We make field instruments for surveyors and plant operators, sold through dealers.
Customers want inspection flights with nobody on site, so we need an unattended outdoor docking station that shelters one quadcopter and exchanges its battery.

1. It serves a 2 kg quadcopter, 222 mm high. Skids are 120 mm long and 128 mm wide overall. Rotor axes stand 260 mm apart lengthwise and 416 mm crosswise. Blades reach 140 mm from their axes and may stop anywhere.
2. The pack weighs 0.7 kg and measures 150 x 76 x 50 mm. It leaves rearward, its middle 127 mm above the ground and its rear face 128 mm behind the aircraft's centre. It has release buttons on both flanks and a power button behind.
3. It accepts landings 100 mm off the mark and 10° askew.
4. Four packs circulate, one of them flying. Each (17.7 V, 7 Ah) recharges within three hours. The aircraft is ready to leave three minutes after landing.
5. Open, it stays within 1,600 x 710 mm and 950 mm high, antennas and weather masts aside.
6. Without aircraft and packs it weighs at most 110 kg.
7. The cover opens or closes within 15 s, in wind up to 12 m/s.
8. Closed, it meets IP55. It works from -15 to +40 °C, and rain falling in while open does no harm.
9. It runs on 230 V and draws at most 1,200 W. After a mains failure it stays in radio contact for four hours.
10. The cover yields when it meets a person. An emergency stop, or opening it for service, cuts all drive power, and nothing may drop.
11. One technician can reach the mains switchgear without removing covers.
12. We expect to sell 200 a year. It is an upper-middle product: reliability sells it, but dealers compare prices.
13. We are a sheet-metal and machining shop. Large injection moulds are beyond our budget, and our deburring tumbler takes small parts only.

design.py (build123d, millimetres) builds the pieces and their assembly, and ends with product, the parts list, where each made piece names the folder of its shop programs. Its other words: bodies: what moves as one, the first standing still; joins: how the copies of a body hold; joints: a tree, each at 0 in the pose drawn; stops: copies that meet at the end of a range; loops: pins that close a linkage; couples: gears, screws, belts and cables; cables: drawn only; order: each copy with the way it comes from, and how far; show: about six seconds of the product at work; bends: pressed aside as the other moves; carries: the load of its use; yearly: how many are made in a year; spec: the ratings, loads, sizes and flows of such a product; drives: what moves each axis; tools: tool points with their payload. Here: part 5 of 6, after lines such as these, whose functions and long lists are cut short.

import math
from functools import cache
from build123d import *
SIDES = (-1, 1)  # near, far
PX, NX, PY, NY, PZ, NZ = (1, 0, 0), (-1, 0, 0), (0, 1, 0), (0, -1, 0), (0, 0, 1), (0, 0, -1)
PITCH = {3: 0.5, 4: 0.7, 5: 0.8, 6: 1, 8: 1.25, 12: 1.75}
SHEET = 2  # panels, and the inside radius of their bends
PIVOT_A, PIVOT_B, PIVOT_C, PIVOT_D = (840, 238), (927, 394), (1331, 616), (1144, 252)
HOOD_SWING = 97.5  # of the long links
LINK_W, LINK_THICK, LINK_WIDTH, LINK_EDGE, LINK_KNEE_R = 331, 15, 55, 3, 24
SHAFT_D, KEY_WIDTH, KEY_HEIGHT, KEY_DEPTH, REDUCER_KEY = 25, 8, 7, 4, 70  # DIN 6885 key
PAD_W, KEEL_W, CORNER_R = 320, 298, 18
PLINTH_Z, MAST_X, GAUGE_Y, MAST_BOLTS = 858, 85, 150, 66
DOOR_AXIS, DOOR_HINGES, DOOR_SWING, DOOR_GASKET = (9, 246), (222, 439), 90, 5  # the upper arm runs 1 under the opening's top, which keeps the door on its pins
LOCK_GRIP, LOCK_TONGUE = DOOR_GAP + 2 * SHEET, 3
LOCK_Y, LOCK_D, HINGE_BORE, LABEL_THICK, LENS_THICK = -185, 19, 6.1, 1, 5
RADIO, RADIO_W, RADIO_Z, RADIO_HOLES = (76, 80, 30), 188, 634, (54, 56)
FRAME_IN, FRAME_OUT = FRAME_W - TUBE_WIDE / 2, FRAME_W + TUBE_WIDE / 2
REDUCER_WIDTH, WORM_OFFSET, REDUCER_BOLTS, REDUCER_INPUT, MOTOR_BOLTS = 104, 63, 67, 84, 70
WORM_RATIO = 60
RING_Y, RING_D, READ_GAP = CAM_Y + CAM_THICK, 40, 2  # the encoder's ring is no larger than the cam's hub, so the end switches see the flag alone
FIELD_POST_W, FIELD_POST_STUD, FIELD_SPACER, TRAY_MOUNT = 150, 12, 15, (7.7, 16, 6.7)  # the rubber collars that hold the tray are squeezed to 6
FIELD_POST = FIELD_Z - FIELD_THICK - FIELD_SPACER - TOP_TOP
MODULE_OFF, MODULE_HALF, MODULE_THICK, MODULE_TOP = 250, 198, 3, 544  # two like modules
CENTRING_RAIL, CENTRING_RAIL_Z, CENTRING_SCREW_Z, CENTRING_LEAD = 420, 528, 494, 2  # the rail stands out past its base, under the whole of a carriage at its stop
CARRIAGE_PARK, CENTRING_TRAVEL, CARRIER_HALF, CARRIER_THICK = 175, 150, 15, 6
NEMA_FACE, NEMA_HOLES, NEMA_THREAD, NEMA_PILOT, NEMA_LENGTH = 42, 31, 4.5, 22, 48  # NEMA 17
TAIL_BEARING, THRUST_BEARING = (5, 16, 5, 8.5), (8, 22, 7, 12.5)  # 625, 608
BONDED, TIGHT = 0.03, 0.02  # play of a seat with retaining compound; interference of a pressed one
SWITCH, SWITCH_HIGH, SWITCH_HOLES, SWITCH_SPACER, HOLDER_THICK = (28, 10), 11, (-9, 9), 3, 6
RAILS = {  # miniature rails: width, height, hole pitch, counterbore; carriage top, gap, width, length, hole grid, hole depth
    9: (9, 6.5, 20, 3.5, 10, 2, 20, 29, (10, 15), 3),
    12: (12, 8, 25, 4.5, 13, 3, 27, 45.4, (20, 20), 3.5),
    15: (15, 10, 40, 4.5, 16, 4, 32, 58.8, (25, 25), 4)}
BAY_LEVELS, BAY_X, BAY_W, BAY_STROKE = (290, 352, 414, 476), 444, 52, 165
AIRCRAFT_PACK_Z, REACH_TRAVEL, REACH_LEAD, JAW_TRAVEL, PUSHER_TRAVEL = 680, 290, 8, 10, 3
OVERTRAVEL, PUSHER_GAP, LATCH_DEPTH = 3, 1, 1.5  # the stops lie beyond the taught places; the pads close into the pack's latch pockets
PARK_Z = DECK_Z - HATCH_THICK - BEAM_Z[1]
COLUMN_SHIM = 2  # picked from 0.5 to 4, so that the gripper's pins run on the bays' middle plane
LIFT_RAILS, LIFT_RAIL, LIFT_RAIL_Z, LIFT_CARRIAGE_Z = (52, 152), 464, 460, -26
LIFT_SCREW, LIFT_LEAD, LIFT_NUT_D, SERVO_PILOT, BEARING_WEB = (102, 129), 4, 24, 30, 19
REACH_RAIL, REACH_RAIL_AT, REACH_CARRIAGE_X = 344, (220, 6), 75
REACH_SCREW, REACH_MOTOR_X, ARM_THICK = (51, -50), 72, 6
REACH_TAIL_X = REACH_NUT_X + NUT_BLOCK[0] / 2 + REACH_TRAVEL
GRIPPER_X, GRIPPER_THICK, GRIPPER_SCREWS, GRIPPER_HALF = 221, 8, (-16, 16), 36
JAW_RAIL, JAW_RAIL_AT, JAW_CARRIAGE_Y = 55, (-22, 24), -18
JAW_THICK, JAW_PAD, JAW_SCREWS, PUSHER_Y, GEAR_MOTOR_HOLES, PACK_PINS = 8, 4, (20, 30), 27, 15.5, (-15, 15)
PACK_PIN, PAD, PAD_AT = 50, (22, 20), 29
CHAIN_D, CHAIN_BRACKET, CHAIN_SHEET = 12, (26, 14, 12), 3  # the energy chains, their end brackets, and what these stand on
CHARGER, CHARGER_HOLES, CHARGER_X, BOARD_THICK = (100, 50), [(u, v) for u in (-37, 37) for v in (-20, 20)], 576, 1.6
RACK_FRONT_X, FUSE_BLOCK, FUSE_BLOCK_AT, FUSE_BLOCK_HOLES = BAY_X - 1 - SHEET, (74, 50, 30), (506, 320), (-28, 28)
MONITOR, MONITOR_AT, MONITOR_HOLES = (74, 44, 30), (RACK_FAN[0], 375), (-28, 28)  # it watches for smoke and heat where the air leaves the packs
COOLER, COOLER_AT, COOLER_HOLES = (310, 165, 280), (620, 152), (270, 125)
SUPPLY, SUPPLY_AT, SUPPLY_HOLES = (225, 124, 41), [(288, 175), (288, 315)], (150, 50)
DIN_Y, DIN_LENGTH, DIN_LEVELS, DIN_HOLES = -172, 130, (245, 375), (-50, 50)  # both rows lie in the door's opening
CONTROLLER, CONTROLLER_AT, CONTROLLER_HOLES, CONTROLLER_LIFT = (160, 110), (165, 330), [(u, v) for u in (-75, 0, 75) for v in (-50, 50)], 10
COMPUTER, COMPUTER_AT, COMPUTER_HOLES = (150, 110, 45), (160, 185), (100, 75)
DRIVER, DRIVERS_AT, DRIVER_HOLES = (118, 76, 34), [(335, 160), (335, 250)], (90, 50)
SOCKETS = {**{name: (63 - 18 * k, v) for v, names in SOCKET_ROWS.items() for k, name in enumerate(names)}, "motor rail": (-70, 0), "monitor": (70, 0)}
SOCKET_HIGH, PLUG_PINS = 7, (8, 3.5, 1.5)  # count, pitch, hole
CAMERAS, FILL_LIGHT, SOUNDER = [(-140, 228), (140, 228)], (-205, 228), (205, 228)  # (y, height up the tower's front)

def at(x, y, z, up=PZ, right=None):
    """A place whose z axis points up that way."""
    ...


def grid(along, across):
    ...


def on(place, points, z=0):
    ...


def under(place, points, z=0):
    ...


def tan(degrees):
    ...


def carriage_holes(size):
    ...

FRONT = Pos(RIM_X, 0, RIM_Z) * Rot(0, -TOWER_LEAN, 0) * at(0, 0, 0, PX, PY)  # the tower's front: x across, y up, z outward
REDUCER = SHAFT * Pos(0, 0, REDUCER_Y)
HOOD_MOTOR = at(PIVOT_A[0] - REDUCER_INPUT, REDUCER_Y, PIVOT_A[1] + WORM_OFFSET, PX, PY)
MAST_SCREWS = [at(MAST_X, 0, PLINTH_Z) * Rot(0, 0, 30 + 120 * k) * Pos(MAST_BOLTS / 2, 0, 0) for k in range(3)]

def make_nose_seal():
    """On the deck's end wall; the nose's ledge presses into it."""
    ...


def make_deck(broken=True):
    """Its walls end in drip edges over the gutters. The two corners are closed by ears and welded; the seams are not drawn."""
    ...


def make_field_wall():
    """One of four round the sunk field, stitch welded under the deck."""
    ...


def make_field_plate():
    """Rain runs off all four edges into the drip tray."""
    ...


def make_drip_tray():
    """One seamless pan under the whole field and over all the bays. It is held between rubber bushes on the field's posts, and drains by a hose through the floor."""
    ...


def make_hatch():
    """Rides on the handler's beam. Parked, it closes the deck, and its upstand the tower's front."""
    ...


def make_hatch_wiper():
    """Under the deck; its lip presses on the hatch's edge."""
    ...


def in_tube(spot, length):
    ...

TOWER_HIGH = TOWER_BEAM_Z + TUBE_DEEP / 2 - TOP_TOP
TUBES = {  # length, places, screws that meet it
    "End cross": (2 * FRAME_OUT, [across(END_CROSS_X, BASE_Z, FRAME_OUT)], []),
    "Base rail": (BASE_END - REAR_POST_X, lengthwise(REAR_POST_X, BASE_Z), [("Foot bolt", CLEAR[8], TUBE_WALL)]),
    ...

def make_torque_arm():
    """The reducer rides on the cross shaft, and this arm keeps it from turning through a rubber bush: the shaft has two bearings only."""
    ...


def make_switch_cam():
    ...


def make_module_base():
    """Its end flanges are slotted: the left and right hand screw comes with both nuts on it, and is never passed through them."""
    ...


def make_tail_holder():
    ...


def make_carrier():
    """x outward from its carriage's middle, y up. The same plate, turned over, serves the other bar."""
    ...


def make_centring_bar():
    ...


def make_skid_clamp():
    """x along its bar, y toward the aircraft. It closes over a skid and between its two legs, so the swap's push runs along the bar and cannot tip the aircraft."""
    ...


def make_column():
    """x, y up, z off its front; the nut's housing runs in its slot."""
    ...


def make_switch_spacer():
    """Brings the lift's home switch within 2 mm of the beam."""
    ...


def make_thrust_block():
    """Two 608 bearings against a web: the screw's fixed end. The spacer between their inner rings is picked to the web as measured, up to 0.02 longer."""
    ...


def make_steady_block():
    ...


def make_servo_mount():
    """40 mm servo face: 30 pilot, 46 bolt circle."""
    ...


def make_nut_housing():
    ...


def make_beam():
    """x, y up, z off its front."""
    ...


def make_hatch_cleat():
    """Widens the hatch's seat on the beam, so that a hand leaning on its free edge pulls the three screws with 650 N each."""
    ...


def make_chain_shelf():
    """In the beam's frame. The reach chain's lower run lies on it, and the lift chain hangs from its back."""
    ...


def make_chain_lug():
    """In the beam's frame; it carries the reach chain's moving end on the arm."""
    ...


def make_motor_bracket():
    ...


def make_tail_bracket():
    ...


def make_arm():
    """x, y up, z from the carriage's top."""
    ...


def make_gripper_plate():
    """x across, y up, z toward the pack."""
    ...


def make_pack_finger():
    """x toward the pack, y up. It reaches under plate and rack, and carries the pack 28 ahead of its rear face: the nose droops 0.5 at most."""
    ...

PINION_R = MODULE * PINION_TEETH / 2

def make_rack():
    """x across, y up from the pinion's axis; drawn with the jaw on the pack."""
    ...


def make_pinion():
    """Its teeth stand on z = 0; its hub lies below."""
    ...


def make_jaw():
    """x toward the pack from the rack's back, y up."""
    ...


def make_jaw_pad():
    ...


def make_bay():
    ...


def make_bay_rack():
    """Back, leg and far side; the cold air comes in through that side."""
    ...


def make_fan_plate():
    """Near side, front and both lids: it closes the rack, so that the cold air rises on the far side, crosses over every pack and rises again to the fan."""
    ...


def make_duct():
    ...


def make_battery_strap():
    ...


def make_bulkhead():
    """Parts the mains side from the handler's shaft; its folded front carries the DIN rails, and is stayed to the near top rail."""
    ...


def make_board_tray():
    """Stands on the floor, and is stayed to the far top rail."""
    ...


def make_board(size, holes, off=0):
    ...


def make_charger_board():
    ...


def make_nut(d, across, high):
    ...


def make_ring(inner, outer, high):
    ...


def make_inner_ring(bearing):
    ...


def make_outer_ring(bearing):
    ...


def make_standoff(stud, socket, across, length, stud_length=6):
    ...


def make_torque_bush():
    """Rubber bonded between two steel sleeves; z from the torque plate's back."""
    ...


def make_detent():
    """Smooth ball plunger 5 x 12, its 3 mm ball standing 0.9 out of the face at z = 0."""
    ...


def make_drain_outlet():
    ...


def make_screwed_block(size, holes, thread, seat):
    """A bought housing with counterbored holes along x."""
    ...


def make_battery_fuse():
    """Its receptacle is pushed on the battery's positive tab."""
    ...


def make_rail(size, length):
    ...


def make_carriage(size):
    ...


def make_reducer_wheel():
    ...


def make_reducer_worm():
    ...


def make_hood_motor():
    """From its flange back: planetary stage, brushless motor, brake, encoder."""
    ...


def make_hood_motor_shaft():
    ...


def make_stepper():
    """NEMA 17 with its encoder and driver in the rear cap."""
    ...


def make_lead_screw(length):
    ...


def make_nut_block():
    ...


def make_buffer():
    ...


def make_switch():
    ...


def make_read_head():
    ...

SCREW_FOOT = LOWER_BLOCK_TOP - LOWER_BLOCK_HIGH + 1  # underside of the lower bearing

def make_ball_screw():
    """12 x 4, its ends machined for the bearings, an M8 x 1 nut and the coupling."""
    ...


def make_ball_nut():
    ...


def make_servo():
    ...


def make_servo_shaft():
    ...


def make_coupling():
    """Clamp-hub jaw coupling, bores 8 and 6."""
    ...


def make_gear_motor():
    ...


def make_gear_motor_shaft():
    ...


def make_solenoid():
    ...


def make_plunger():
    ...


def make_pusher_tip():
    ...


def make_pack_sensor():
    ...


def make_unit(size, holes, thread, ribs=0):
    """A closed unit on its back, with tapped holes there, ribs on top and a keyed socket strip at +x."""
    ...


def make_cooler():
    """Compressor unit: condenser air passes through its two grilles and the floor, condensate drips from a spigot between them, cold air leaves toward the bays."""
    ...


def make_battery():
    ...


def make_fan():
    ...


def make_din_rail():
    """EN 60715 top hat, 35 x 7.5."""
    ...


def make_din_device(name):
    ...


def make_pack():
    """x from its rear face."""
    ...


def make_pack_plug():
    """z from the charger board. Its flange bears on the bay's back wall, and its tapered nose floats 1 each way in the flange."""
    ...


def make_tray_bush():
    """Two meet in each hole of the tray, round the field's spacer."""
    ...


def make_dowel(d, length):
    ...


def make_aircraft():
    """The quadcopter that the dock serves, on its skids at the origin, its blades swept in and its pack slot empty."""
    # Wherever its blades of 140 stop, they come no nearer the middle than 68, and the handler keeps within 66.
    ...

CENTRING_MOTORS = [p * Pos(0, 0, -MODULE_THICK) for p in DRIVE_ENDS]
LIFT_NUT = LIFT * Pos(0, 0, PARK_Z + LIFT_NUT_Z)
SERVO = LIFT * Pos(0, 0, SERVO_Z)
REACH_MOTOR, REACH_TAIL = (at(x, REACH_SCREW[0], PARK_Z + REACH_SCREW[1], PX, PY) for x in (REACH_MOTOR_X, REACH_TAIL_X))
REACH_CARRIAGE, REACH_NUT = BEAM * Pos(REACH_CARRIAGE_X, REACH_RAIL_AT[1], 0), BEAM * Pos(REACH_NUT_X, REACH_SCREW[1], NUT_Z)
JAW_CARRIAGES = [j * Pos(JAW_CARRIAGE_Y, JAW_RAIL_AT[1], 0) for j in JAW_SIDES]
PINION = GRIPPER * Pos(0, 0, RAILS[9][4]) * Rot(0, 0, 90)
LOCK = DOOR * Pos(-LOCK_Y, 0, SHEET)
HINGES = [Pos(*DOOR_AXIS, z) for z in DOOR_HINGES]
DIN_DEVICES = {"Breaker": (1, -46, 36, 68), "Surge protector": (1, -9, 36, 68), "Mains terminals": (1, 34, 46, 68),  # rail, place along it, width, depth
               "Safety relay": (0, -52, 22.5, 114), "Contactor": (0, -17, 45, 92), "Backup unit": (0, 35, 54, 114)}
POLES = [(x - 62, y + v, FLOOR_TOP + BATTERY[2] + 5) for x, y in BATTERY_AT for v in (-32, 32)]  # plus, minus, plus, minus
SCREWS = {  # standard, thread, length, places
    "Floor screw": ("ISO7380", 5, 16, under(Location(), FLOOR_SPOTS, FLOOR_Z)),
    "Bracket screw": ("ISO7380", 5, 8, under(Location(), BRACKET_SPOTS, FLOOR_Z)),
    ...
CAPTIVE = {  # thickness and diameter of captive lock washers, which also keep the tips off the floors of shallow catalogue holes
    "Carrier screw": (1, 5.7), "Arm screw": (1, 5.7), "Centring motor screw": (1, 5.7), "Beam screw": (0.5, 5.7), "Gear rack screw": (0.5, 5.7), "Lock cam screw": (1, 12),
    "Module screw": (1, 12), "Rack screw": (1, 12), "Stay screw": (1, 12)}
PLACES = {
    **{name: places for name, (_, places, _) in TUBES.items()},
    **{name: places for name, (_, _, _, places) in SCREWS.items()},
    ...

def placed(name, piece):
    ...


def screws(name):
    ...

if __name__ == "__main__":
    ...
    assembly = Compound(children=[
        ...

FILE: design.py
        *placed("Reducer wheel", make_reducer_wheel()),  # Reducer wheel
        *placed("Reducer worm", make_reducer_worm()),  # Reducer worm
        *placed("Torque arm", make_torque_arm()),  # Torque arm
        *placed("Torque bush", make_torque_bush()),  # Torque bush
        *placed("Torque nut", make_nut(8, 13, 6.8)),  # Torque nut
        *placed("Hood motor", make_hood_motor()),  # Hood motor
        *placed("Hood motor shaft", make_hood_motor_shaft()),  # Hood motor shaft
        *placed("Switch cam", make_switch_cam()),  # Switch cam
        *placed("Encoder ring", make_ring(SHAFT_D + BONDED, RING_D, 8)),  # Encoder ring
        *placed("Hood switch", make_switch()),  # Hood switch
        *placed("Encoder head", make_read_head()),  # Encoder head
        *placed("Deck", make_deck()),  # Deck
        *placed("Field wall", make_field_wall()),  # Field wall
        *placed("Hatch wiper", make_hatch_wiper()),  # Hatch wiper
        *placed("Nose seal", make_nose_seal()),  # Nose seal
        *placed("Field post", make_standoff(5, 4, 10, FIELD_POST, FIELD_POST_STUD)),  # Field post
        *placed("Field spacer", make_ring(4.5, 8, FIELD_SPACER)),  # Field spacer
        *placed("Tray bush", make_tray_bush()),  # Tray bush
        *placed("Drip tray", make_drip_tray()),  # Drip tray
        *placed("Drain outlet", make_drain_outlet()),  # Drain outlet
        *placed("Field plate", make_field_plate()),  # Field plate
        *placed("Module base", make_module_base()),  # Module base
        *placed("Centring rail", make_rail(12, CENTRING_RAIL)),  # Centring rail
        *placed("Centring carriage", make_carriage(12)),  # Centring carriage
        *placed("Carrier", make_carrier()),  # Carrier
        *placed("Centring bar", make_centring_bar()),  # Centring bar
        *placed("Skid clamp", make_skid_clamp()),  # Skid clamp
        *placed("Centring nut", make_nut_block()),  # Centring nut
        *placed("Centring motor", make_stepper()),  # Centring motor
        *placed("Centring screw", make_lead_screw(2 * MODULE_HALF + MODULE_THICK)),  # Centring screw
        *placed("Tail holder", make_tail_holder()),  # Tail holder
        *placed("Tail bearing outer", make_outer_ring(TAIL_BEARING)),  # Tail bearing outer
        *placed("Tail bearing inner", make_inner_ring(TAIL_BEARING)),  # Tail bearing inner
        *placed("Centre buffer", make_buffer()),  # Centre buffer
        *placed("Home switch", make_switch()),  # Home switch
        *placed("Switch spacer", make_switch_spacer()),  # Switch spacer
        *placed("Column", make_column()),  # Column
        *placed("Column shim", make_ring(5.5, 18, COLUMN_SHIM)),  # Column shim
        *placed("Lift rail", make_rail(15, LIFT_RAIL)),  # Lift rail
        *placed("Lift carriage", make_carriage(15)),  # Lift carriage
        *placed("Servo mount", make_servo_mount()),  # Servo mount
        *placed("Lift servo", make_servo()),  # Lift servo
        *placed("Lift servo shaft", make_servo_shaft()),  # Lift servo shaft
        *placed("Coupling", make_coupling()),  # Coupling
        *placed("Thrust block", make_thrust_block()),  # Thrust block
        *placed("Steady block", make_steady_block()),  # Steady block
        *placed("Lift bearing outer", make_outer_ring(THRUST_BEARING)),  # Lift bearing outer
        *placed("Lift bearing inner", make_inner_ring(THRUST_BEARING)),  # Lift bearing inner
        *placed("Bearing spacer", make_ring(8.2, 12, 8)),  # Bearing spacer
        *placed("Bearing nut", make_nut(8, 13, 4)),  # Bearing nut
        *placed("Ball screw", make_ball_screw()),  # Ball screw
        *placed("Ball nut", make_ball_nut()),  # Ball nut
        *placed("Nut housing", make_nut_housing()),  # Nut housing
        *placed("Beam", make_beam()),  # Beam
        *placed("Hatch", make_hatch()),  # Hatch
        *placed("Hatch cleat", make_hatch_cleat()),  # Hatch cleat
        *placed("Chain shelf", make_chain_shelf()),  # Chain shelf
        *placed("Chain lug", make_chain_lug()),  # Chain lug
        *placed("Chain bracket", make_screwed_block(CHAIN_BRACKET, SWITCH_HOLES, 3, 5)),  # Chain bracket
        *placed("Reach rail", make_rail(12, REACH_RAIL)),  # Reach rail
        *placed("Reach carriage", make_carriage(12)),  # Reach carriage
        *placed("Arm", make_arm()),  # Arm
        *placed("Motor bracket", make_motor_bracket()),  # Motor bracket
        *placed("Tail bracket", make_tail_bracket()),  # Tail bracket
        *placed("Reach motor", make_stepper()),  # Reach motor
        *placed("Reach screw", make_lead_screw(REACH_TAIL_X + ARM_THICK - REACH_MOTOR_X)),  # Reach screw
        *placed("Reach nut", make_nut_block()),  # Reach nut
        *placed("Gripper plate", make_gripper_plate()),  # Gripper plate
        *placed("Pack finger", make_pack_finger()),  # Pack finger
        *placed("Jaw rail", make_rail(9, JAW_RAIL)),  # Jaw rail
        *placed("Jaw carriage", make_carriage(9)),  # Jaw carriage
        *placed("Gear rack", make_rack()),  # Gear rack
        *placed("Jaw", make_jaw()),  # Jaw
        *placed("Jaw pad", make_jaw_pad()),  # Jaw pad
        *placed("Pinion", make_pinion()),  # Pinion
        *placed("Gear motor", make_gear_motor()),  # Gear motor
        *placed("Gear motor shaft", make_gear_motor_shaft()),  # Gear motor shaft
        *placed("Jaw stop", make_dowel(4, 24)),  # Jaw stop
        *placed("Pack pin", make_dowel(5, PACK_PIN)),  # Pack pin
        *placed("Pusher coil", make_solenoid()),  # Pusher coil
        *placed("Pusher plunger", make_plunger()),  # Pusher plunger
        *placed("Pusher tip", make_pusher_tip()),  # Pusher tip
        *placed("Pack sensor", make_pack_sensor()),  # Pack sensor

        *placed("Bay rack", make_bay_rack()),  # Bay rack
        *placed("Fan plate", make_fan_plate()),  # Fan plate
        *placed("Bay", make_bay()),  # Bay
        *placed("Detent", make_detent()),  # Detent
        *placed("Charger board", make_charger_board()),  # Charger board
        *placed("Pack plug", make_pack_plug()),  # Pack plug
        *placed("Fan", make_fan()),  # Fan
        *placed("Fuse block", make_screwed_block(FUSE_BLOCK, FUSE_BLOCK_HOLES, 4, 3.5)),  # Fuse block
        *placed("Cabinet monitor", make_screwed_block(MONITOR, MONITOR_HOLES, 4, 3.5)),  # Cabinet monitor
        *placed("Duct", make_duct()),  # Duct
        *placed("Climate unit", make_cooler()),  # Climate unit
        *placed("Backup battery", make_battery()),  # Backup battery
        *placed("Battery fuse", make_battery_fuse()),  # Battery fuse
        *placed("Battery strap", make_battery_strap()),  # Battery strap
        *placed("Bulkhead", make_bulkhead()),  # Bulkhead
        *placed("Power supply", make_unit(SUPPLY, SUPPLY_HOLES, 4, 9)),  # Power supply
        *placed("DIN rail", make_din_rail()),  # DIN rail
        *placed("Breaker", make_din_device("Breaker")),  # Breaker
        *placed("Surge protector", make_din_device("Surge protector")),  # Surge protector
        *placed("Mains terminals", make_din_device("Mains terminals")),  # Mains terminals
        *placed("Safety relay", make_din_device("Safety relay")),  # Safety relay
        *placed("Contactor", make_din_device("Contactor")),  # Contactor
        *placed("Backup unit", make_din_device("Backup unit")),  # Backup unit
        *placed("Board tray", make_board_tray()),  # Board tray
        *placed("Computer", make_unit(COMPUTER, COMPUTER_HOLES, 4, 11)),  # Computer
        *placed("Motor driver", make_unit(DRIVER, DRIVER_HOLES, 4, 5)),  # Motor driver
        *placed("Controller post", make_standoff(3, 3, 5.5, CONTROLLER_LIFT)),  # Controller post
        *placed("Controller board", make_board(CONTROLLER, CONTROLLER_HOLES)),  # Controller board
        *placed("Pack", make_pack()),  # Pack
        *placed("Aircraft", make_aircraft()),  # Aircraft
        *screws("Floor screw"),  # Floor screw
        *screws("Bracket screw"),  # Bracket screw
        *screws("Cooler screw"),  # Cooler screw
        *screws("Foot bolt"),  # Foot bolt
        *screws("End screw"),  # End screw
        *screws("Radio screw"),  # Radio screw
        *screws("Cap screw"),  # Cap screw
        *screws("Mast screw"),  # Mast screw
        *screws("Front screw"),  # Front screw
        *screws("Nose screw"),  # Nose screw
        *screws("Deck screw"),  # Deck screw
        *screws("Skin screw"),  # Skin screw
        *screws("Skin plate screw"),  # Skin plate screw
        *screws("Skin rail screw"),  # Skin rail screw
        *screws("Housing screw"),  # Housing screw
        *screws("Stud screw"),  # Stud screw
        *screws("Pivot screw"),  # Pivot screw
        *screws("Reducer screw"),  # Reducer screw
        *screws("Torque screw"),  # Torque screw
        *screws("Hood motor screw"),  # Hood motor screw
        *screws("Hood sensor screw"),  # Hood sensor screw
        *screws("Cam set screw"),  # Cam set screw
        *screws("Module screw"),  # Module screw
        *screws("Centring rail screw"),  # Centring rail screw
        *screws("Centring switch screw"),  # Centring switch screw
        *screws("Centring motor screw"),  # Centring motor screw
        *screws("Holder screw"),  # Holder screw
        *screws("Carrier screw"),  # Carrier screw
        *screws("Centring nut screw"),  # Centring nut screw
        *screws("Bar screw"),  # Bar screw
        *screws("Clamp screw"),  # Clamp screw
        *screws("Field screw"),  # Field screw
        *screws("Column screw"),  # Column screw
        *screws("Lift rail screw"),  # Lift rail screw
        *screws("Lift switch screw"),  # Lift switch screw
        *screws("Block screw"),  # Block screw
        *screws("Servo screw"),  # Servo screw
        *screws("Ball nut screw"),  # Ball nut screw
        *screws("Beam screw"),  # Beam screw
        *screws("Nut housing screw"),  # Nut housing screw
        *screws("Reach rail screw"),  # Reach rail screw
        *screws("Reach switch screw"),  # Reach switch screw
        *screws("Edge screw"),  # Edge screw
        *screws("Reach motor screw"),  # Reach motor screw
        *screws("Hatch screw"),  # Hatch screw
        *screws("Cleat screw"),  # Cleat screw
        *screws("Shelf screw"),  # Shelf screw
        *screws("Lug screw"),  # Lug screw
        *screws("Chain screw"),  # Chain screw
        *screws("Finger screw"),  # Finger screw
        *screws("Arm screw"),  # Arm screw
        *screws("Reach nut screw"),  # Reach nut screw
        *screws("Gripper screw"),  # Gripper screw
        *screws("Jaw rail screw"),  # Jaw rail screw
        *screws("Gear motor screw"),  # Gear motor screw
        *screws("Pinion set screw"),  # Pinion set screw
        *screws("Gear rack screw"),  # Gear rack screw
        *screws("Jaw screw"),  # Jaw screw
        *screws("Bay screw"),  # Bay screw
        *screws("Charger screw"),  # Charger screw
        *screws("Plug screw"),  # Plug screw
        *screws("Fuse block screw"),  # Fuse block screw
        *screws("Monitor screw"),  # Monitor screw
        *screws("Rack screw"),  # Rack screw
        *screws("Stay screw"),  # Stay screw
        *screws("Fan screw"),  # Fan screw
        *screws("Supply screw"),  # Supply screw
        *screws("DIN screw"),  # DIN screw
        *screws("Tray screw"),  # Tray screw
        *screws("Controller screw"),  # Controller screw
        *screws("Lock cam screw"),  # Lock cam screw
        *screws("Door switch screw"),  # Door switch screw
        *screws("Earth screw"),  # Earth screw
    ])


# ======== The product

def copies(*names):
    """Every copy of each piece named; a name with its number stands for itself."""
    return [copy for name in names for copy in ([f"{name}-{k + 1}" for k in range(len(PLACES[name]))] if name in PLACES else [name])]


def span(name, first, last):
    return [f"{name}-{k}" for k in range(first, last + 1)]


def share(name, k, parts):
    """The k-th of equal shares of a piece's copies, from 1."""
    count = len(PLACES[name]) // parts
    return span(name, (k - 1) * count + 1, k * count)


def place_of(copy):
    name, number = copy.rsplit("-", 1)
    return PLACES[name][int(number) - 1]


def spot(place):
    return [round(v, 3) for v in place.position]


def way(place, local=PZ):
    return [round(v, 5) + 0 for v in (place * Pos(*local)).position - place.position]


def put(names, direction, travel):
    return {"put": copies(*([names] if isinstance(names, str) else names)), "from": list(direction), "travel": travel}


def led(names, *moves):
    return {"put": copies(*([names] if isinstance(names, str) else names)), "path": [list(move) for move in moves]}


def fit(*names, travel=None, local=PZ):
    """Steps for copies that come along their own axes: screws, nuts, bushes."""
    steps = {}
    for copy in copies(*names):
        name = copy.rsplit("-", 1)[0]
        steps.setdefault((name, *way(place_of(copy), local)), []).append(copy)
    return [put(group, key[1:], travel or SCREWS[key[0]][2] + 2) for key, group in steps.items()]


def pairs(first, second, how):
    """Joins copy to copy, or several to each of the second."""
    first, second = copies(first), copies(second)
    return [[copy, second[k * len(second) // len(first)], how] for k, copy in enumerate(first)]


STEEL, GALVANISED, SHEET_ALU, ALU, STAINLESS = "mild steel S235", "galvanised steel DX51D", "aluminium 5052-H32", "aluminium 6061-T6", "stainless steel 303"
SLATE, SILVER, WHITE, BLACK = "#47535f paint", "#aab0ba paint", "#dde1ea paint", "#23272e paint"
MADE = [  # material, finish, pieces
    (STEEL, BLACK, [*TUBES, "Near front post", "Far front post", "Pivot plate", "Torque plate", "Hinge lug", "Door stop", "Switch lug", "Tower foot", "Nose foot",
                    "Gutter", "Gutter end", "Spout"]),
    (GALVANISED, "zinc steel", ["Bay rack", "Fan plate", "Module base"]),
    ("ASA", SLATE, ["Near skin", "Far skin", "Tower cap"]),
    ("ASA", SILVER, ["Hood shell", "Hood rim", "Hood arch"]),
    ("ASA", "#dde1ea plastic", ["Blade guide", "Drip tray"]),
    ("PA6", "black plastic", ["Skid clamp"]),
    ("PA12", SLATE, ["Near vent", "Far vent"]),
    ("PA6", SILVER, ["Pivot cap"]),
    ("PC-ABS V0", "black plastic", ["Bay"]),
    ("acrylic", "#2bf08a plastic", ["Lens"]),
    (SHEET_ALU, SLATE, ["End plate", "Nose", "Tower front", "Door", "Hinge arm"]),
    (SHEET_ALU, WHITE, ["Deck", "Field wall", "Hatch", "Field plate"]),
    (SHEET_ALU, "aluminium", ["Floor", "Exhaust duct", "Rating plate", "Battery strap", "Bulkhead", "Board tray", "Switch spacer", "Chain shelf", "Chain lug", "Housing shim"]),
    (ALU, WHITE, ["Upper pad", "Lower pad"]),
    (ALU, "aluminium", ["Long link", "Short link", "Bearing housing", "Short boss", "Long boss", "Switch cam", "Tail holder", "Carrier", "Centring bar", "Column",
                        "Thrust block", "Steady block", "Servo mount", "Nut housing", "Beam", "Motor bracket", "Tail bracket", "Arm", "Gripper plate", "Jaw",
                        "Torque arm", "Hatch cleat", "Pack finger"]),
    (STAINLESS, "stainless steel", ["Cross shaft", "Seal sleeve", "Body stud", "Hood stud", "Pivot washer", "Pinion"]),
    ("brass C360", "brass", ["Gear rack"]),
    ("rubber EPDM", "black rubber", ["Jaw pad", "Hatch wiper", "Mast gasket", "Cap rest"]),
    ("foam", "#e6e9f2 foam", ["Side liner", "Roof liner", "Rim seal"]),
    ("foam", "black foam", ["Edge seal", "Door gasket", "Door insulation", "Nose insulation", "Vent filter", "Duct", "Front gasket", "Deck seal", "Cap seal", "Nose seal"]),
    ("FR4", "green", ["Controller board", "Charger board"]),
]
REDUCER_NAME = "worm gearbox size 63, 60:1, hollow shaft 25"
HOOD_MOTOR_NAME = "brushless gear motor 24 V 100 W 3000 rpm with 25:1 planetary stage, power-off brake and encoder"
CENTRING_NAME = "closed-loop stepper NEMA 17, 24 V 2 A, with left and right hand lead screw Tr8x2, delivered with both nut blocks on it"
REACH_NAME = "closed-loop stepper NEMA 17, 24 V 2 A, with lead screw Tr8x8 and nut block"
SERVO_NAME, BALL_SCREW_NAME = "servo motor 40 mm, 24 V 100 W, with brake and encoder", "ball screw 12x4 with flange nut"
GEAR_MOTOR_NAME, PUSHER_NAME = "planetary gear motor 28 mm, 24 V 0.6 N m, with encoder", "push solenoid 24 V 12 W at 25% duty, M12, with return spring"
LOCK_NAME, WIND_NAME = "quarter-turn cam lock 19 mm with flat key", "cup anemometer 24 V with temperature, humidity and light sensors"
BOUGHT = {  # as sold, finish, grams
    "Foot nut": ("ISO4032 M8",), "Torque nut": ("ISO4032 M8",), "Hinge pin": ("ISO2338 6x16",), "Bearing nut": ("ISO4035 M8x1",), "Jaw stop": ("ISO2338 4x24",), "Pack pin": ("ISO2338 5x50",),
    "Shaft bearing outer": ("BEARING 6005",), "Shaft bearing inner": ("BEARING 6005",), "Tail bearing outer": ("BEARING 625",), "Tail bearing inner": ("BEARING 625",),
    "Lift bearing outer": ("BEARING 608",), "Lift bearing inner": ("BEARING 608",),
    "Bracket clinch nut": ("CLINCH M5",), "Panel clinch nut": ("CLINCH M4",), "Buffer clinch nut": ("CLINCH M4",), "Post clinch nut": ("CLINCH M3",),
    "Rivet nut": ("blind rivet nut M5, reduced head, sheet 0.5-3, steel", "zinc steel", 1.6),
    "Flush nut": ("blind rivet nut M5, countersunk head, sheet 1.5-4, steel", "zinc steel", 1.7),
    "Grommet": ("rubber grommet for a 35 mm hole, 35 x 28, 2 mm panel", "black rubber", 4), "Small grommet": ("rubber grommet for a 12 mm hole, 12 x 8, 3 mm panel", "black rubber", 1),
    "Lock cam": ("tongue 45 for a quarter-turn lock, bevelled", "zinc steel", 20), "Pusher tip": ("rubber end cap for a 4 mm rod", "black rubber", 0.2),
    "Mains gland": ("cable gland M25x1.5 for 14 mm cable", "black plastic", 22), "Mains gland nut": ("gland lock nut M25x1.5", "black plastic", 4),
    "Data gland": ("cable gland M20x1.5 for 6 mm cable", "black plastic", 12), "Data gland nut": ("gland lock nut M20x1.5", "black plastic", 3),
    "Status lamp": ("LED light panel, green, 24 V 2 W", "white plastic", 45),
    "Stop button": ("emergency stop button 22 mm, two NC contacts", "red plastic", 70), "Stop button nut": ("panel nut M22x1", "black plastic", 3),
    "Radio": ("mesh radio with 4G modem, 24 V 10 W", "aluminium", 220), "RTK receiver": ("RTK base receiver, 24 V 3 W", "aluminium", 200),
    "Earth stud": ("weld stud M8 x 25, ISO 13918 PT, stainless", "stainless steel", 10), "Earth nut": ("serrated flange nut M8, DIN 6923, stainless", "stainless steel", 7),
    "Bond stud": ("weld stud M5 x 12, ISO 13918 PT, AlMg3", "aluminium", 0.7), "Bond nut": ("serrated flange nut M5, DIN 6923, zinc plated", "zinc steel", 2),
    "Drain plug": ("rubber drain grommet with insect slit for a 12 mm hole, 2 mm panel", "black rubber", 0.5), "Hose grommet": ("rubber grommet for a 25 mm hole, 25 x 20, 2 mm panel", "black rubber", 2),
    "Drain outlet": ("flanged ABS drain outlet with tail for a 16 mm hose", "black plastic", 6), "Field spacer": ("spacer sleeve 4.5x8x15", "stainless steel", 4),
    "Tray bush": ("stepped EPDM bush 7.7x12x16", "black rubber", 1.3), "Rail sleeve": ("spacer sleeve 5.3x8x20, plain steel", BLACK, 4.4),
    "Boss bed": ("elastic polyurethane adhesive, 2.5 ml", "black rubber", 3), "Pad bed": ("gap-filling structural polyurethane adhesive, 14 ml", "#dde1ea rubber", 17),
    "Stud shim": ("shim washer 16x32x1.5", "stainless steel", 7), "Column shim": ("shim washer 5.5x18x2", "stainless steel", 3.6),
    "Torque bush": ("rubber-metal bush 8x25, 10 and 22 long", "blackened steel", 28), "Detent": ("press-fit ball plunger 5 x 12, stainless, 6 to 12 N", "stainless steel", 1.2),
    "Chain bracket": ("energy chain end bracket with strain relief, 14 wide", "black plastic", 4), "Sounder": ("sealed piezo sounder M20, 24 V 0.5 W, 95 dB", "black plastic", 20),
    "Fuse block": ("covered blade fuse block with return bar, 32 V, with four 5 A fuses and one of 15 A", "black plastic", 110),
    "Cabinet monitor": ("smoke, temperature, humidity and vibration sensor 24 V 1 W, RS-485, with flood-sensing lead", "white plastic", 70),
    "Battery fuse": ("blade fuse holder with 6.3 mm receptacle and 25 A fuse, 32 V", "black plastic", 10),
    "Lock body": (LOCK_NAME, "black plastic", 40), "Lock plug": (LOCK_NAME, "zinc steel", 15), "Lock nut": ("lock nut M19x1", "zinc steel", 7),
    "Nose standoff": ("hexagon standoff M5x23, male and female", "stainless steel", 8), "Field post": ("hexagon standoff 75, M5x12 male and M4 female", "aluminium", 18),
    "Controller post": ("hexagon standoff M3x10, male and female", "brass", 2),
    "Camera": ("sealed camera M20, 24 V 2 W", "black plastic", 45), "Fill light": ("sealed LED lamp M20, 24 V 5 W", "aluminium", 50), "Camera nut": ("panel nut M20x1", "black plastic", 3),
    "Antenna base": ("antenna mount with N-type bulkhead, 16 mm", "stainless steel", 90), "Antenna": ("rod antenna with N-type plug", "black plastic", 45),
    "Rain gauge": ("piezo rain gauge 24 V, M16 stud", "#c9d3e2 plastic", 180), "Mast nut": ("panel nut M16x1", "stainless steel", 6),
    "Mast seal": ("EPDM sealing washer 16x23x1.5", "black rubber", 0.4),
    "Anemometer": (WIND_NAME, "#2c3440 paint", 420), "Wind cups": (WIND_NAME, "black plastic", 40),
    "Bush": ("flanged polymer plain bush 16x18x15", "#3a3d42 plastic", 2), "Stud washer": ("thick washer DIN 7349 M8", "stainless steel", 9),
    "Reducer key": ("parallel key DIN 6885 A 8x7x70", "steel", 30),
    "Circlip": ("external circlip DIN 471 25x1.2", "blackened steel", 2), "Lip seal": ("shaft seal 30x42x7 NBR", "black rubber", 9),
    "Reducer case": (REDUCER_NAME, "aluminium", 3900), "Reducer wheel": (REDUCER_NAME, "steel", 1700), "Reducer worm": (REDUCER_NAME, "steel", 600),
    "Hood motor": (HOOD_MOTOR_NAME, "blackened steel", 2200), "Hood motor shaft": (HOOD_MOTOR_NAME, "steel", 150),
    "Encoder ring": ("magnetic encoder ring 25x40, absolute", "blackened steel", 35), "Encoder head": ("magnetic encoder read head 24 V", "black plastic", 15),
    "Hood switch": ("inductive proximity switch 24 V, side face, 5 mm on all metals", "orange plastic", 10), "Home switch": ("inductive proximity switch 24 V, top face, 5 mm on all metals", "orange plastic", 10),
    "Door switch": ("inductive safety switch 24 V, two channels, side face, 5 mm on all metals", "yellow plastic", 12),
    "Centring rail": ("miniature profile rail 12 x 420 with two carriages", "stainless steel", 270), "Centring carriage": ("miniature profile rail 12 x 420 with two carriages", "stainless steel", 54),
    "Lift rail": ("miniature profile rail 15 x 464 with carriage", "steel", 490), "Lift carriage": ("miniature profile rail 15 x 464 with carriage", "steel", 92),
    "Reach rail": ("miniature profile rail 12 x 344 with carriage", "steel", 220), "Reach carriage": ("miniature profile rail 12 x 344 with carriage", "steel", 54),
    "Jaw rail": ("miniature profile rail 9 x 55 with carriage", "steel", 21), "Jaw carriage": ("miniature profile rail 9 x 55 with carriage", "steel", 16),
    "Centring motor": (CENTRING_NAME, "blackened steel", 360), "Centring screw": (CENTRING_NAME, "stainless steel", 150), "Centring nut": (CENTRING_NAME, "black plastic", 10),
    "Reach motor": (REACH_NAME, "blackened steel", 360), "Reach screw": (REACH_NAME, "stainless steel", 125), "Reach nut": (REACH_NAME, "black plastic", 10),
    "Bearing spacer": ("ground spacer sleeve 8x12x8, lengths in steps of 0.02", "steel", 4), "Centre buffer": ("rubber buffer 20x18, M4 stud", "black rubber", 10),
    "Lift servo": (SERVO_NAME, "blackened steel", 670), "Lift servo shaft": (SERVO_NAME, "steel", 32), "Coupling": ("clamp-hub jaw coupling 20x26, bores 8 and 6", "aluminium", 18),
    "Ball screw": (BALL_SCREW_NAME, "steel", 410), "Ball nut": (BALL_SCREW_NAME, "steel", 140),
    "Gear motor": (GEAR_MOTOR_NAME, "steel", 190), "Gear motor shaft": (GEAR_MOTOR_NAME, "steel", 10),
    "Pusher coil": (PUSHER_NAME, "steel", 38), "Pusher plunger": (PUSHER_NAME, "steel", 10), "Pack sensor": ("diffuse light sensor M8, 24 V", "brass", 15),
    "Pack plug": ("floating blade battery connector, 8 poles, 15 A, 1 mm float, flanged", "black plastic", 10), "Fan": ("fan 80x25, 24 V 3 W", "black plastic", 85),
    "Climate unit": ("compressor climate unit 24 V 250 W, with heater, thermostat and thermal fuse", "#c8ccd0 paint", 11000),
    "Backup battery": ("lithium iron phosphate battery 12.8 V 12 Ah, 151x98x95, 20 A, for use in series, with protection that stops charging below freezing", "black plastic", 1500), "Power supply": ("enclosed power supply 100-240 V to 24 V 600 W", "aluminium", 950),
    "DIN rail": ("top-hat rail EN 60715 35x7.5, 130 long", "zinc steel", 42), "Breaker": ("two-pole circuit breaker 16 A with 30 mA residual current trip", "white plastic", 220),
    "Surge protector": ("surge protector 275 V 20 kA", "white plastic", 200), "Mains terminals": ("terminal block set L N PE 4 mm2, with mains filter", "grey plastic", 150),
    "Safety relay": ("two-channel safety relay 24 V", "yellow plastic", 180), "Contactor": ("contactor 24 V coil, 25 A DC", "grey plastic", 330),
    "Backup unit": ("DC UPS 24 V 20 A with charger for lithium iron phosphate and fused outputs", "grey plastic", 300),
    "Computer": ("fanless edge computer 24 V 25 W", "#2c3440 paint", 900), "Motor driver": ("servo driver 24 V, 10 A, 20 A peak, with brake output", "#2c3440 paint", 280),
    "Pack": ("flight battery 17.7 V 7 Ah, five cells, 21 V full, with protection, balancer and thermistor", "#39424d plastic", 700), "Aircraft": ("inspection quadcopter", "#5b6675 plastic", 1300),
}


def female(d, places, depth, pitch=None):
    return [{"male": False, "d": d, "pitch": pitch or PITCH[d], "from": spot(p), "to": spot(p * Pos(0, 0, -depth))} for p in places]


def male(d, z0, z1, pitch=None):
    return [{"male": True, "d": d, "pitch": pitch or PITCH[d], "from": [0, 0, z0], "to": [0, 0, z1]}]


ORIGIN = Location()
THREADS = {  # of the bought units
    **{name: female(d, [Pos(0, 0, high)], high, pitch) for name, d, pitch, high in (
        ("Mains gland nut", 25, 1.5, 6), ("Data gland nut", 20, 1.5, 5), ("Stop button nut", 22, 1, 5), ("Lock nut", LOCK_D, 1, 4), ("Camera nut", 20, 1, 5), ("Mast nut", 16, 1, 4),
        ("Earth nut", 8, 1.25, 8), ("Bond nut", 5, 0.8, 5))},
    **{name: male(d, 0, -long, pitch) for name, d, pitch, long in (
        ("Mains gland", 25, 1.5, 10), ("Data gland", 20, 1.5, 10), ("Stop button", 22, 1, 44), ("Lock body", LOCK_D, 1, LOCK_GRIP - 0.1), ("Camera", 20, 1, 28), ("Fill light", 20, 1, 28),
        ("Sounder", 20, 1, 28), ("Rain gauge", 16, 1, 14), ("Centre buffer", 4, 0.7, 6))},
    **{name: female(thread, under(ORIGIN, grid(*holes)), 9) for name, holes, thread in (
        ("Radio", RADIO_HOLES, 5), ("RTK receiver", RADIO_HOLES, 5), ("Power supply", SUPPLY_HOLES, 4), ("Computer", COMPUTER_HOLES, 4), ("Motor driver", DRIVER_HOLES, 4))},
    **{name: female(3, on(ORIGIN, carriage_holes(size), RAILS[size][4]), RAILS[size][9]) for name, size in (("Centring carriage", 12), ("Reach carriage", 12), ("Lift carriage", 15), ("Jaw carriage", 9))},
    **{name: male(stud, 0, -stud_long) + female(socket, [Pos(0, 0, long)], min(12, long - 2)) for name, stud, stud_long, socket, long in (
        ("Nose standoff", 5, 6, 5, KEEL_W - SHEET - FRAME_OUT), ("Field post", 5, FIELD_POST_STUD, 4, FIELD_POST), ("Controller post", 3, 6, 3, CONTROLLER_LIFT))},
    **{name: male(SCREWS[name][1], 0, washer - SCREWS[name][2]) for name, (washer, _) in CAPTIVE.items()},
    **{name: female(3, on(ORIGIN, grid(NEMA_HOLES, NEMA_HOLES)), NEMA_THREAD) for name in ("Centring motor", "Reach motor")},
    "Reducer case": female(8, on(ORIGIN, grid(REDUCER_BOLTS, REDUCER_BOLTS), REDUCER_WIDTH / 2), 16) + female(6, under(REDUCER.inverse() * HOOD_MOTOR, grid(MOTOR_BOLTS, MOTOR_BOLTS)), 12),
    "Gear motor": female(3, on(ORIGIN, grid(GEAR_MOTOR_HOLES, GEAR_MOTOR_HOLES)), 6),
    "Climate unit": female(6, under(ORIGIN, grid(*COOLER_HOLES)), 14),
    "Anemometer": female(4, [Pos(-MAST_X, 0, -PLINTH_Z) * p * Rot(180, 0, 0) for p in MAST_SCREWS], 7),
    "Antenna base": male(16, 0, -14, 1) + male(16, 68, 76, 1), "Antenna": female(16, [Pos(0, 0, 78)], 10, 1),
    **{name: female(5, [Pos(0, 0, -6.4)], 5.5) for name in ("Rivet nut", "Flush nut")}, "Lock plug": female(5, [at(0, 0, -LOCK_GRIP - LOCK_TONGUE, NZ)], 10),
    "Earth stud": male(8, 1, 25), "Bond stud": male(5, 1, 12), "Ball screw": male(8, SCREW_FOOT - 9, SCREW_FOOT, 1), "Pusher coil": male(12, -GRIPPER_THICK, 6), "Pack sensor": male(8, -GRIPPER_THICK, 20),
}

PIECES = {
    **{name: {"folder": name.lower().replace(" ", "_"), "material": material, "finish": finish} for material, finish, names in MADE for name in names},
    **{name: dict(zip(("bought", "finish", "grams"), sold)) for name, sold in BOUGHT.items()},
    **{name: {"bought": f"{standard} {'M' * (standard != 'TAPPING')}{d}x{length}"} for name, (standard, d, length, _) in SCREWS.items()},
}
for name in CAPTIVE:
    PIECES[name] = {"bought": f"socket screw M{SCREWS[name][1]}x{SCREWS[name][2]} with captive lock washer", "finish": "stainless steel", "grams": 1}
# Fasteners that stand in the weather are stainless, and every screw and nut that has no lock washer goes in with medium thread locker; those of the earth stay bare.
# No liquid locker comes near ASA or PC-ABS, which it cracks: the bays' tapping screws go in dry, and the screws and nuts of cap and masts have a polyamide patch.
for name in ("Floor screw", "Bracket screw", "Cooler screw", "Foot bolt", "Foot nut", "Hinge pin", "Clamp screw", "Nose screw", "Front screw", "Deck screw", "Field screw", "Hatch screw", "Bar screw", "Pivot screw"):
    PIECES[name] |= {"material": "stainless steel", "finish": "stainless steel"}
for name in ("End screw", "Cap screw", "Radio screw"):
    PIECES[name] |= {"material": "stainless steel", "finish": "blackened steel"}
for name, threads in THREADS.items():
    PIECES[name]["threads"] = threads
for name in ("Grommet", "Small grommet", "Hose grommet", "Drain plug", "Tray bush", "Mast seal", "Boss bed"):
    PIECES[name] |= {"material": "rubber", "flexible": True}
PIECES["Pad bed"]["material"] = "rubber"
PIECES["Rail sleeve"]["material"] = STEEL
for name in ("Pack", "Aircraft"):
    PIECES[name]["prop"] = True

BAR_NAMES = ["nose bar", "tower bar", "far bar", "near bar"]
BAR_PARTS = ("Centring carriage", "Carrier", "Centring bar", "Centring nut", "Carrier screw", "Centring nut screw", "Bar screw")
JAW_PARTS = ("Jaw carriage", "Gear rack", "Jaw", "Jaw pad", "Gear rack screw", "Jaw screw")
PIVOT_PARTS = ("Pivot washer", "Pivot screw", "Pivot cap")
BODIES = {
    "frame": copies("End cross"),
    "long links": copies("Cross shaft", "Reducer key", "Long link", "Seal sleeve", "Shaft bearing inner", "Circlip", "Reducer wheel", "Switch cam", "Cam set screw",
                         "Encoder ring", "Bush-3", "Bush-4", *(copy for name in PIVOT_PARTS for copy in span(name, 1, 2))),
    "hood": copies("Hood shell", "Hood rim", "Hood arch", "Rim seal", "Edge seal", "Blade guide", "Side liner", "Roof liner", "Upper pad", "Lower pad", "Pad bed", "Hood stud",
                   *(copy for name in PIVOT_PARTS for copy in span(name, 5, 8))),
    "near short link": ["Short link-1", "Bush-1", "Bush-5"], "far short link": ["Short link-2", "Bush-2", "Bush-6"],
    "hood worm": copies("Reducer worm", "Hood motor shaft"),
    **{bar: [copy for name in BAR_PARTS for copy in share(name, k, 4)] + [copy for name in ("Skid clamp", "Clamp screw") if k > 2 for copy in share(name, k - 2, 2)]
       for k, bar in enumerate(BAR_NAMES, 1)},
    "lengthwise screw": ["Centring screw-1", "Tail bearing inner-1"], "crosswise screw": ["Centring screw-2", "Tail bearing inner-2"],
    "lift": copies("Beam", "Lift carriage", "Ball nut", "Nut housing", "Hatch", "Reach rail", "Motor bracket", "Tail bracket", "Reach motor", "Tail bearing outer-3", "Home switch-4", "Ball nut screw",
                   "Beam screw", "Nut housing screw", "Reach rail screw", "Reach switch screw", "Edge screw", "Reach motor screw", "Hatch screw",
                   "Hatch cleat", "Cleat screw", "Chain shelf", "Shelf screw", *span("Chain bracket", 2, 3), *span("Chain screw", 3, 6)),
    "lift screw": copies("Ball screw", "Coupling", "Lift servo shaft", "Lift bearing inner", "Bearing spacer", "Bearing nut"),
    "arm": copies("Arm", "Reach carriage", "Reach nut", "Gripper plate", "Jaw rail", "Gear motor", "Jaw stop", "Pack pin", "Pusher coil", "Pack sensor", "Arm screw", "Reach nut screw", "Gripper screw",
                  "Jaw rail screw", "Gear motor screw", "Pack finger", "Finger screw", "Chain lug", "Lug screw", "Chain bracket-4", *span("Chain screw", 7, 8)),
    "reach screw": ["Reach screw-1", "Tail bearing inner-3"],
    **{jaw: [copy for name in JAW_PARTS for copy in share(name, k, 2)] for k, jaw in enumerate(("near jaw", "far jaw"), 1)},
    "pinion": copies("Pinion", "Gear motor shaft", "Pinion set screw"), "plunger": copies("Pusher plunger", "Pusher tip"), "pack": ["Pack-1"],
    "door": copies("Door", "Door gasket", "Door insulation", "Rating plate", "Hinge arm", "Lock body", "Lock nut", "Earth screw-2"),
    "lock": copies("Lock plug", "Lock cam", "Lock cam screw"), "cups": copies("Wind cups"),
}

WELDS = [("Base rail", "End cross"), ("Base bearer", "End cross"), ("Base bearer", "Base cross-2"), ("Near rear post", "Base rail-1"), ("Far rear post", "Base rail-2"), ("Mid post", "Base rail"), ("Pivot plate", "Base rail"),
         ("Top rail-1", "Near rear post"), ("Top rail-2", "Far rear post"), ("Top rail", "Mid post"), ("Top rail", "Pivot plate"), 
         ("Tower post-1", "Near rear post"), ("Tower post-2", "Far rear post"), ("Near front post", "Top rail-1"), ("Far front post", "Top rail-2"), ("Torque plate", "Base cross-1"),
         ("Torque plate", "Top cross-2"), ("Hinge lug", "Far rear post"), ("Tower post", "Tower rear cross"), ("Near front post", "Tower front cross"),
         ("Far front post", "Tower front cross"), ("Top bearer", "Tower rear cross"),
         ("Top bearer", "Tower front cross"), ("Door stop", "Hinge lug"), ("Hinge arm", "Door"), ("Field wall", "Deck"), ("Switch lug", "Near rear post"), ("Exhaust duct", "Floor"),
         ("Rail sleeve", "Top rail"), ("Gutter", "Top rail"), ("Gutter-1", "Deck post-1"), ("Gutter-2", "Deck post-2"), *((end, f"Gutter-{k % 2 + 1}") for k, end in enumerate(copies("Gutter end"))),
         *zip(copies("Spout"), span("Gutter end", 3, 4)), ("Earth stud", "End cross"), *zip(copies("Bond stud"), ("End plate", "Bulkhead", "Tower front", "Deck")),
         *(("Base cross", rail) for rail in copies("Base rail")), *((cross, rail) for cross in ("Top cross", "Nose cross") for rail in copies("Top rail")),
         *((post, f"Top rail-{k % 2 + 1}") for k, post in enumerate(copies("Deck post")))]
# The seams between skins, end plate, nose, floor and cap, the holes round pivots and spouts and the seal sleeves' bores are closed with elastic sealant, which is not drawn
GLUED = [("Near vent", "Near skin"), ("Far vent", "Far skin"), ("Lens-1", "Near vent"), ("Lens-2", "Far vent"), ("Status lamp-1", "Near vent"), ("Status lamp-2", "Far vent"),
         ("Vent filter-1", "Near vent"), ("Vent filter-2", "Far vent"), ("Edge seal", "Hood arch"),
         *(pair for k, skin in enumerate(("Near skin", "Far skin"), 1) for bed, boss in zip(share("Boss bed", k, 2), share("Short boss", k, 2) + share("Long boss", k, 2))
           for pair in ((bed, skin), (bed, boss))),
         *zip(copies("Pad bed"), copies("Upper pad", "Lower pad")), ("Blade guide", "Hood rim"), ("Drain outlet", "Drip tray"), ("Cap rest", "Tower front cross"),
         *((name, "Tower front") for name in ("Front gasket", "Deck seal", "Cap seal")), ("Hatch wiper", "Deck"), ("Nose seal", "Deck"),
         *((name, "Door") for name in ("Door gasket", "Door insulation", "Rating plate")), ("Nose insulation", "Nose"), ("Duct", "Bay rack"), ("Jaw pad", "Jaw"), ("Rim seal", "Hood rim"),
         ("Pusher tip", "Pusher plunger"), ("Encoder ring", "Cross shaft"), ("Tail bearing outer-1", "Tail holder-1"), ("Tail bearing outer-2", "Tail holder-2"), ("Tail bearing outer-3", "Tail bracket"),
         ("Tail bearing inner-1", "Centring screw-1"), ("Tail bearing inner-2", "Centring screw-2"), ("Tail bearing inner-3", "Reach screw"),
         *((name, "Hood shell") for name in ("Hood rim", "Hood arch", "Side liner", "Roof liner", "Pad bed"))]
PRESSED = [("Hood stud-1", "Upper pad-1"), ("Hood stud-2", "Upper pad-2"), ("Hood stud-3", "Lower pad-1"), ("Hood stud-4", "Lower pad-2"),
           *((f"Bush-{k}", f"{'Long' if k in (3, 4) else 'Short'} link-{2 - k % 2}") for k in range(1, 7)),
           ("Shaft bearing outer", "Bearing housing"), ("Lip seal", "Bearing housing"), ("Reducer key", "Cross shaft"),
           ("Lift bearing outer-1", "Thrust block"), ("Lift bearing outer-2", "Thrust block"), ("Lift bearing outer-3", "Steady block"),
           ("Lift bearing inner-3", "Ball screw"),  # a push fit without interference, which lets the screw's upper end float
           ("Jaw stop", "Gripper plate"), ("Pack pin", "Gripper plate"), ("Hinge pin", "Hinge lug"), ("Torque bush", "Torque arm"), ("Detent", "Bay"),
           *zip(copies("Bracket clinch nut"), [host for host in ("Battery strap-1", "Battery strap-2", "Bay rack", "Bulkhead", "Board tray", "Bay rack") for _ in SIDES]),
           ("Buffer clinch nut", "Module base"), ("Post clinch nut", "Board tray"),
           *zip(copies("Panel clinch nut"), ["Bulkhead"] * 4 + ["Fan plate"] * 4 + ["Board tray"] * 4 + ["Fan plate"] * 4)]
CRIMPED = list(zip(copies("Rivet nut"), ["Base bearer", "Top bearer"] * 2))
TUBE_LENGTHS = {"Near front post": TOWER_HIGH, "Far front post": TOWER_HIGH} | {name: length for name, (length, *_) in TUBES.items()}
CRIMPED += [(nut, tube) for name, length in TUBE_LENGTHS.items() for tube in copies(name) for nut in copies("Flush nut") if in_tube(place_of(tube).inverse() * place_of(nut), length)]
JOINS = [*(join for how, listed in (("weld", WELDS), ("glue", GLUED), ("press", PRESSED), ("crimp", CRIMPED)) for a, b in listed for join in pairs(a, b, how)),
         *pairs("Pivot cap", "Pivot washer", "snap"), *pairs("Circlip", "Cross shaft", "snap"), *pairs("Pack plug", "Charger board", "solder"),
         ["Coupling-1", "Ball screw-1", "clamp"], ["Coupling-1", "Lift servo shaft-1", "clamp"], *pairs("Battery fuse", "Backup battery", "press"),  # push-on receptacles, which grip their tabs by their own spring
         *([f"{name}-1", f"DIN rail-{rail + 1}", "snap"] for name, (rail, *_) in DIN_DEVICES.items()),
         *([f"Pack-{k + 1}", f"Bay-{k}", "rests"] for k in (1, 2, 3)), *([f"Pack-{(k + 3) // 2}", f"Detent-{k}", "snap"] for k in range(1, 7)),
         ["Aircraft-1", "Field plate-1", "rests"]]


def joint(name, kind, parent, child, place, axis, travel=None, **words):
    return {"name": name, "type": kind, "on": parent, "moves": child, "at": spot(place), "axis": list(axis), **({"range": list(travel)} if travel else {}), **words}


def pivot(point, s=0):
    return Pos(point[0], s * (LINK_W + LINK_THICK / 2), point[1])


LIFT_SWAP = AIRCRAFT_PACK_Z - PARK_Z
LIFT_DOWN, LIFT_UP = BAY_LEVELS[0] - PARK_Z - OVERTRAVEL, LIFT_SWAP + OVERTRAVEL
JOINTS = [
    joint("hood", "hinge", "frame", "long links", pivot(PIVOT_A), NY, (0, HOOD_SWING)),
    joint("hood pivot", "hinge", "long links", "hood", pivot(PIVOT_C), NY),
    *(joint(f"{name} idler", "hinge", "frame", f"{name} short link", pivot(PIVOT_B, s), NY) for name, s in zip(("near", "far"), SIDES)),
    joint("hood worm", "hinge", "frame", "hood worm", HOOD_MOTOR, PX),
    *(joint(name, "slide", "frame", bar, place_of(f"Centring carriage-{k}"), axis, (0, CENTRING_TRAVEL))
      for k, (name, bar, axis) in enumerate(zip(("lengthwise centring", "tower bar", "crosswise centring", "near bar"), BAR_NAMES, (NX, PX, NY, PY)), 1)),
    *(joint(name, "hinge", "frame", name, motor, way(motor)) for name, motor in zip(("lengthwise screw", "crosswise screw"), CENTRING_MOTORS)),
    joint("lift", "slide", "frame", "lift", LIFT_NUT, PZ, (LIFT_DOWN, LIFT_UP)),
    joint("lift screw", "hinge", "frame", "lift screw", SERVO, PZ),
    joint("reach", "slide", "lift", "arm", REACH_CARRIAGE, PX, (0, REACH_TRAVEL), after={"lift": LIFT_SWAP}),
    joint("reach screw", "hinge", "lift", "reach screw", REACH_MOTOR, PX),
    joint("grip", "slide", "arm", "near jaw", JAW_CARRIAGES[0], NY, (0, JAW_TRAVEL)),
    joint("far jaw", "slide", "arm", "far jaw", JAW_CARRIAGES[1], PY, (0, JAW_TRAVEL)),
    joint("pinion", "hinge", "arm", "pinion", PINION, PX),
    joint("pusher", "slide", "arm", "plunger", place_of("Pusher coil-1"), PX, (0, PUSHER_TRAVEL)),
    joint("pack", "slide", "arm", "pack", place_of("Pack-1"), PX, (0, REACH_TRAVEL), comes_out=True, holds_by=["Jaw pad-1", "Pack-1"], after={"lift": LIFT_SWAP, "grip": JAW_TRAVEL}),
    joint("door", "hinge", "frame", "door", HINGES[0], NZ, (0, DOOR_SWING), after={"lock": 90}, holds_by="hand"),
    joint("lock", "hinge", "door", "lock", LOCK, NX, (0, 90), holds_by=["Lock plug-1", "Lock body-1"]),
    joint("wind cups", "hinge", "frame", "cups", place_of("Wind cups-1"), PZ, holds_by="load"),
]
STOPS = [{"joint": name, "at": value, "between": between} for name, value, between in (
    ("lift", LIFT_DOWN, ["Ball nut-1", "Thrust block-1"]), ("lift", LIFT_UP, ["Ball nut-1", "Steady block-1"]),
    ("reach", 0, ["Reach nut-1", "Motor bracket-1"]), ("reach", REACH_TRAVEL, ["Reach nut-1", "Tail bracket-1"]),
    ("grip", JAW_TRAVEL, ["Jaw-1", "Jaw stop-1"]), ("door", DOOR_SWING, ["Hinge arm-1", "Door stop-1"]),
    ("lengthwise centring", CENTRING_TRAVEL, ["Carrier-1", "Centre buffer-1"]), ("crosswise centring", CENTRING_TRAVEL, ["Carrier-3", "Centre buffer-2"]))]


def unit(follows, drive, ratio, *between):
    return {"follows": follows, "drive": drive, "ratio": ratio, "between": list(between), "unit": True}


COUPLES = [
    unit("hood worm", "hood", WORM_RATIO, "Reducer worm-1", "Reducer wheel-1"),
    unit("lengthwise screw", "lengthwise centring", 360 / CENTRING_LEAD, "Centring screw-1", "Centring nut-1"),
    unit("tower bar", "lengthwise screw", CENTRING_LEAD / 360, "Centring nut-2", "Centring screw-1"),
    unit("crosswise screw", "crosswise centring", 360 / CENTRING_LEAD, "Centring screw-2", "Centring nut-3"),
    unit("near bar", "crosswise screw", CENTRING_LEAD / 360, "Centring nut-4", "Centring screw-2"),
    unit("lift screw", "lift", -360 / LIFT_LEAD, "Ball screw-1", "Ball nut-1"),
    unit("reach screw", "reach", -360 / REACH_LEAD, "Reach screw-1", "Reach nut-1"),
    {"follows": "pinion", "drive": "grip", "ratio": math.degrees(1 / PINION_R), "between": ["Pinion-1", "Gear rack-1"]},
    {"follows": "far jaw", "drive": "pinion", "ratio": math.radians(PINION_R), "between": ["Gear rack-2", "Pinion-1"]},
]
# Motor and gearing give: hood 0.32 N m x 1500 x 0.45 = 215 N m, lift 450 N, centring 90 N a bar, reach 130 N, grip 33 N a jaw. The hood and lift drivers limit the current to these ratings.
# The hood asks 55 N m with a 12 m/s wind on it, and 83 N m to squeeze its seals.
# The sounder warns for 3 s before the hood moves. Until the seals touch, the driver allows 70 N m over the taught torque curve (126 N at the front rim, 225 N with the wind behind the hood), and then runs back.
DRIVES = [{"joint": name, "by": by, "rated": rated, "peak": peak, "speed": speed, "brake": brake} for name, by, rated, peak, speed, brake in (
    ("hood", ["Hood motor-1", "Hood motor shaft-1"], 110, 150, 12, True),
    ("lengthwise centring", ["Centring motor-1", "Centring screw-1"], 50, 100, 40, False),
    ("crosswise centring", ["Centring motor-2", "Centring screw-2"], 50, 100, 40, False),
    ("lift", ["Lift servo-1", "Lift servo shaft-1"], 200, 600, 80, True),
    ("reach", ["Reach motor-1", "Reach screw-1"], 100, 140, 80, False),
    ("grip", ["Gear motor-1", "Gear motor shaft-1"], 30, 60, 15, False),
    ("pusher", ["Pusher coil-1", "Pusher plunger-1"], 5, 8, 50, False))]


# ---- Cables

def run(d, *corners, body="frame"):
    """Straight runs, bent round each corner at three and a half diameters."""
    points = [Vector(corner) for corner in corners]
    ways = [(b - a).normalized() for a, b in zip(points, points[1:])]
    through = [(points[0], ways[0])]
    for point, a, b in zip(points[1:], ways, ways[1:]):
        back = 3.5 * d * tan(a.get_angle(b) / 2)
        through += [(point - a * back, a), (point + b * back, b)]
    through.append((points[-1], ways[-1]))
    kept = [step for k, step in enumerate(through) if k == 0 or (step[0] - through[k - 1][0]).length > 0.5]
    return [[body, [round(v, 2) for v in point], [round(v, 4) for v in heading]] for point, heading in kept]


def cable(d, colour, *corners, body="frame"):
    return {"d": d, "finish": f"{colour} rubber", "through": run(d, *corners, body=body)}


def lying(*points):
    """Slack cable on the ground: a smooth curve through the points."""
    points = [Vector(point) for point in points]
    return [["frame", list(p), [round(v, 4) for v in (points[min(k + 1, len(points) - 1)] - points[max(k - 1, 0)]).normalized()]] for k, p in enumerate(points)]

def from_plug(name, lane):
    """Out of one of the controller's sockets to a lane behind the tray."""
    socket = (PLACES["Controller board"][0] * Pos(*SOCKETS[name], BOARD_THICK + SOCKET_HIGH)).position
    return tuple(socket), (socket.X, lane, socket.Z)


def on_handler(*corners):
    return [(x, y, PARK_Z + z) for x, y, z in corners]


HIGH_TOP, HIGH_FOOT, LOW_TOP, LOW_FOOT = (z + s * 42 for z in DIN_LEVELS[::-1] for s in (1, -1))  # terminal faces of the two rows on the DIN rails
SUPPLY_X, DRIVER_X, COMPUTER_X = SUPPLY_AT[0][0] + SUPPLY[0] / 2, DRIVERS_AT[0][0] + DRIVER[0] / 2, COMPUTER_AT[0] - COMPUTER[0] / 2
FUSED = [(x, y, z + 13) for x, y, z in POLES[::2]]
EYES = [tuple((FRONT * Pos(*eye, -28)).position) for eye in (*CAMERAS, FILL_LIGHT, SOUNDER)]
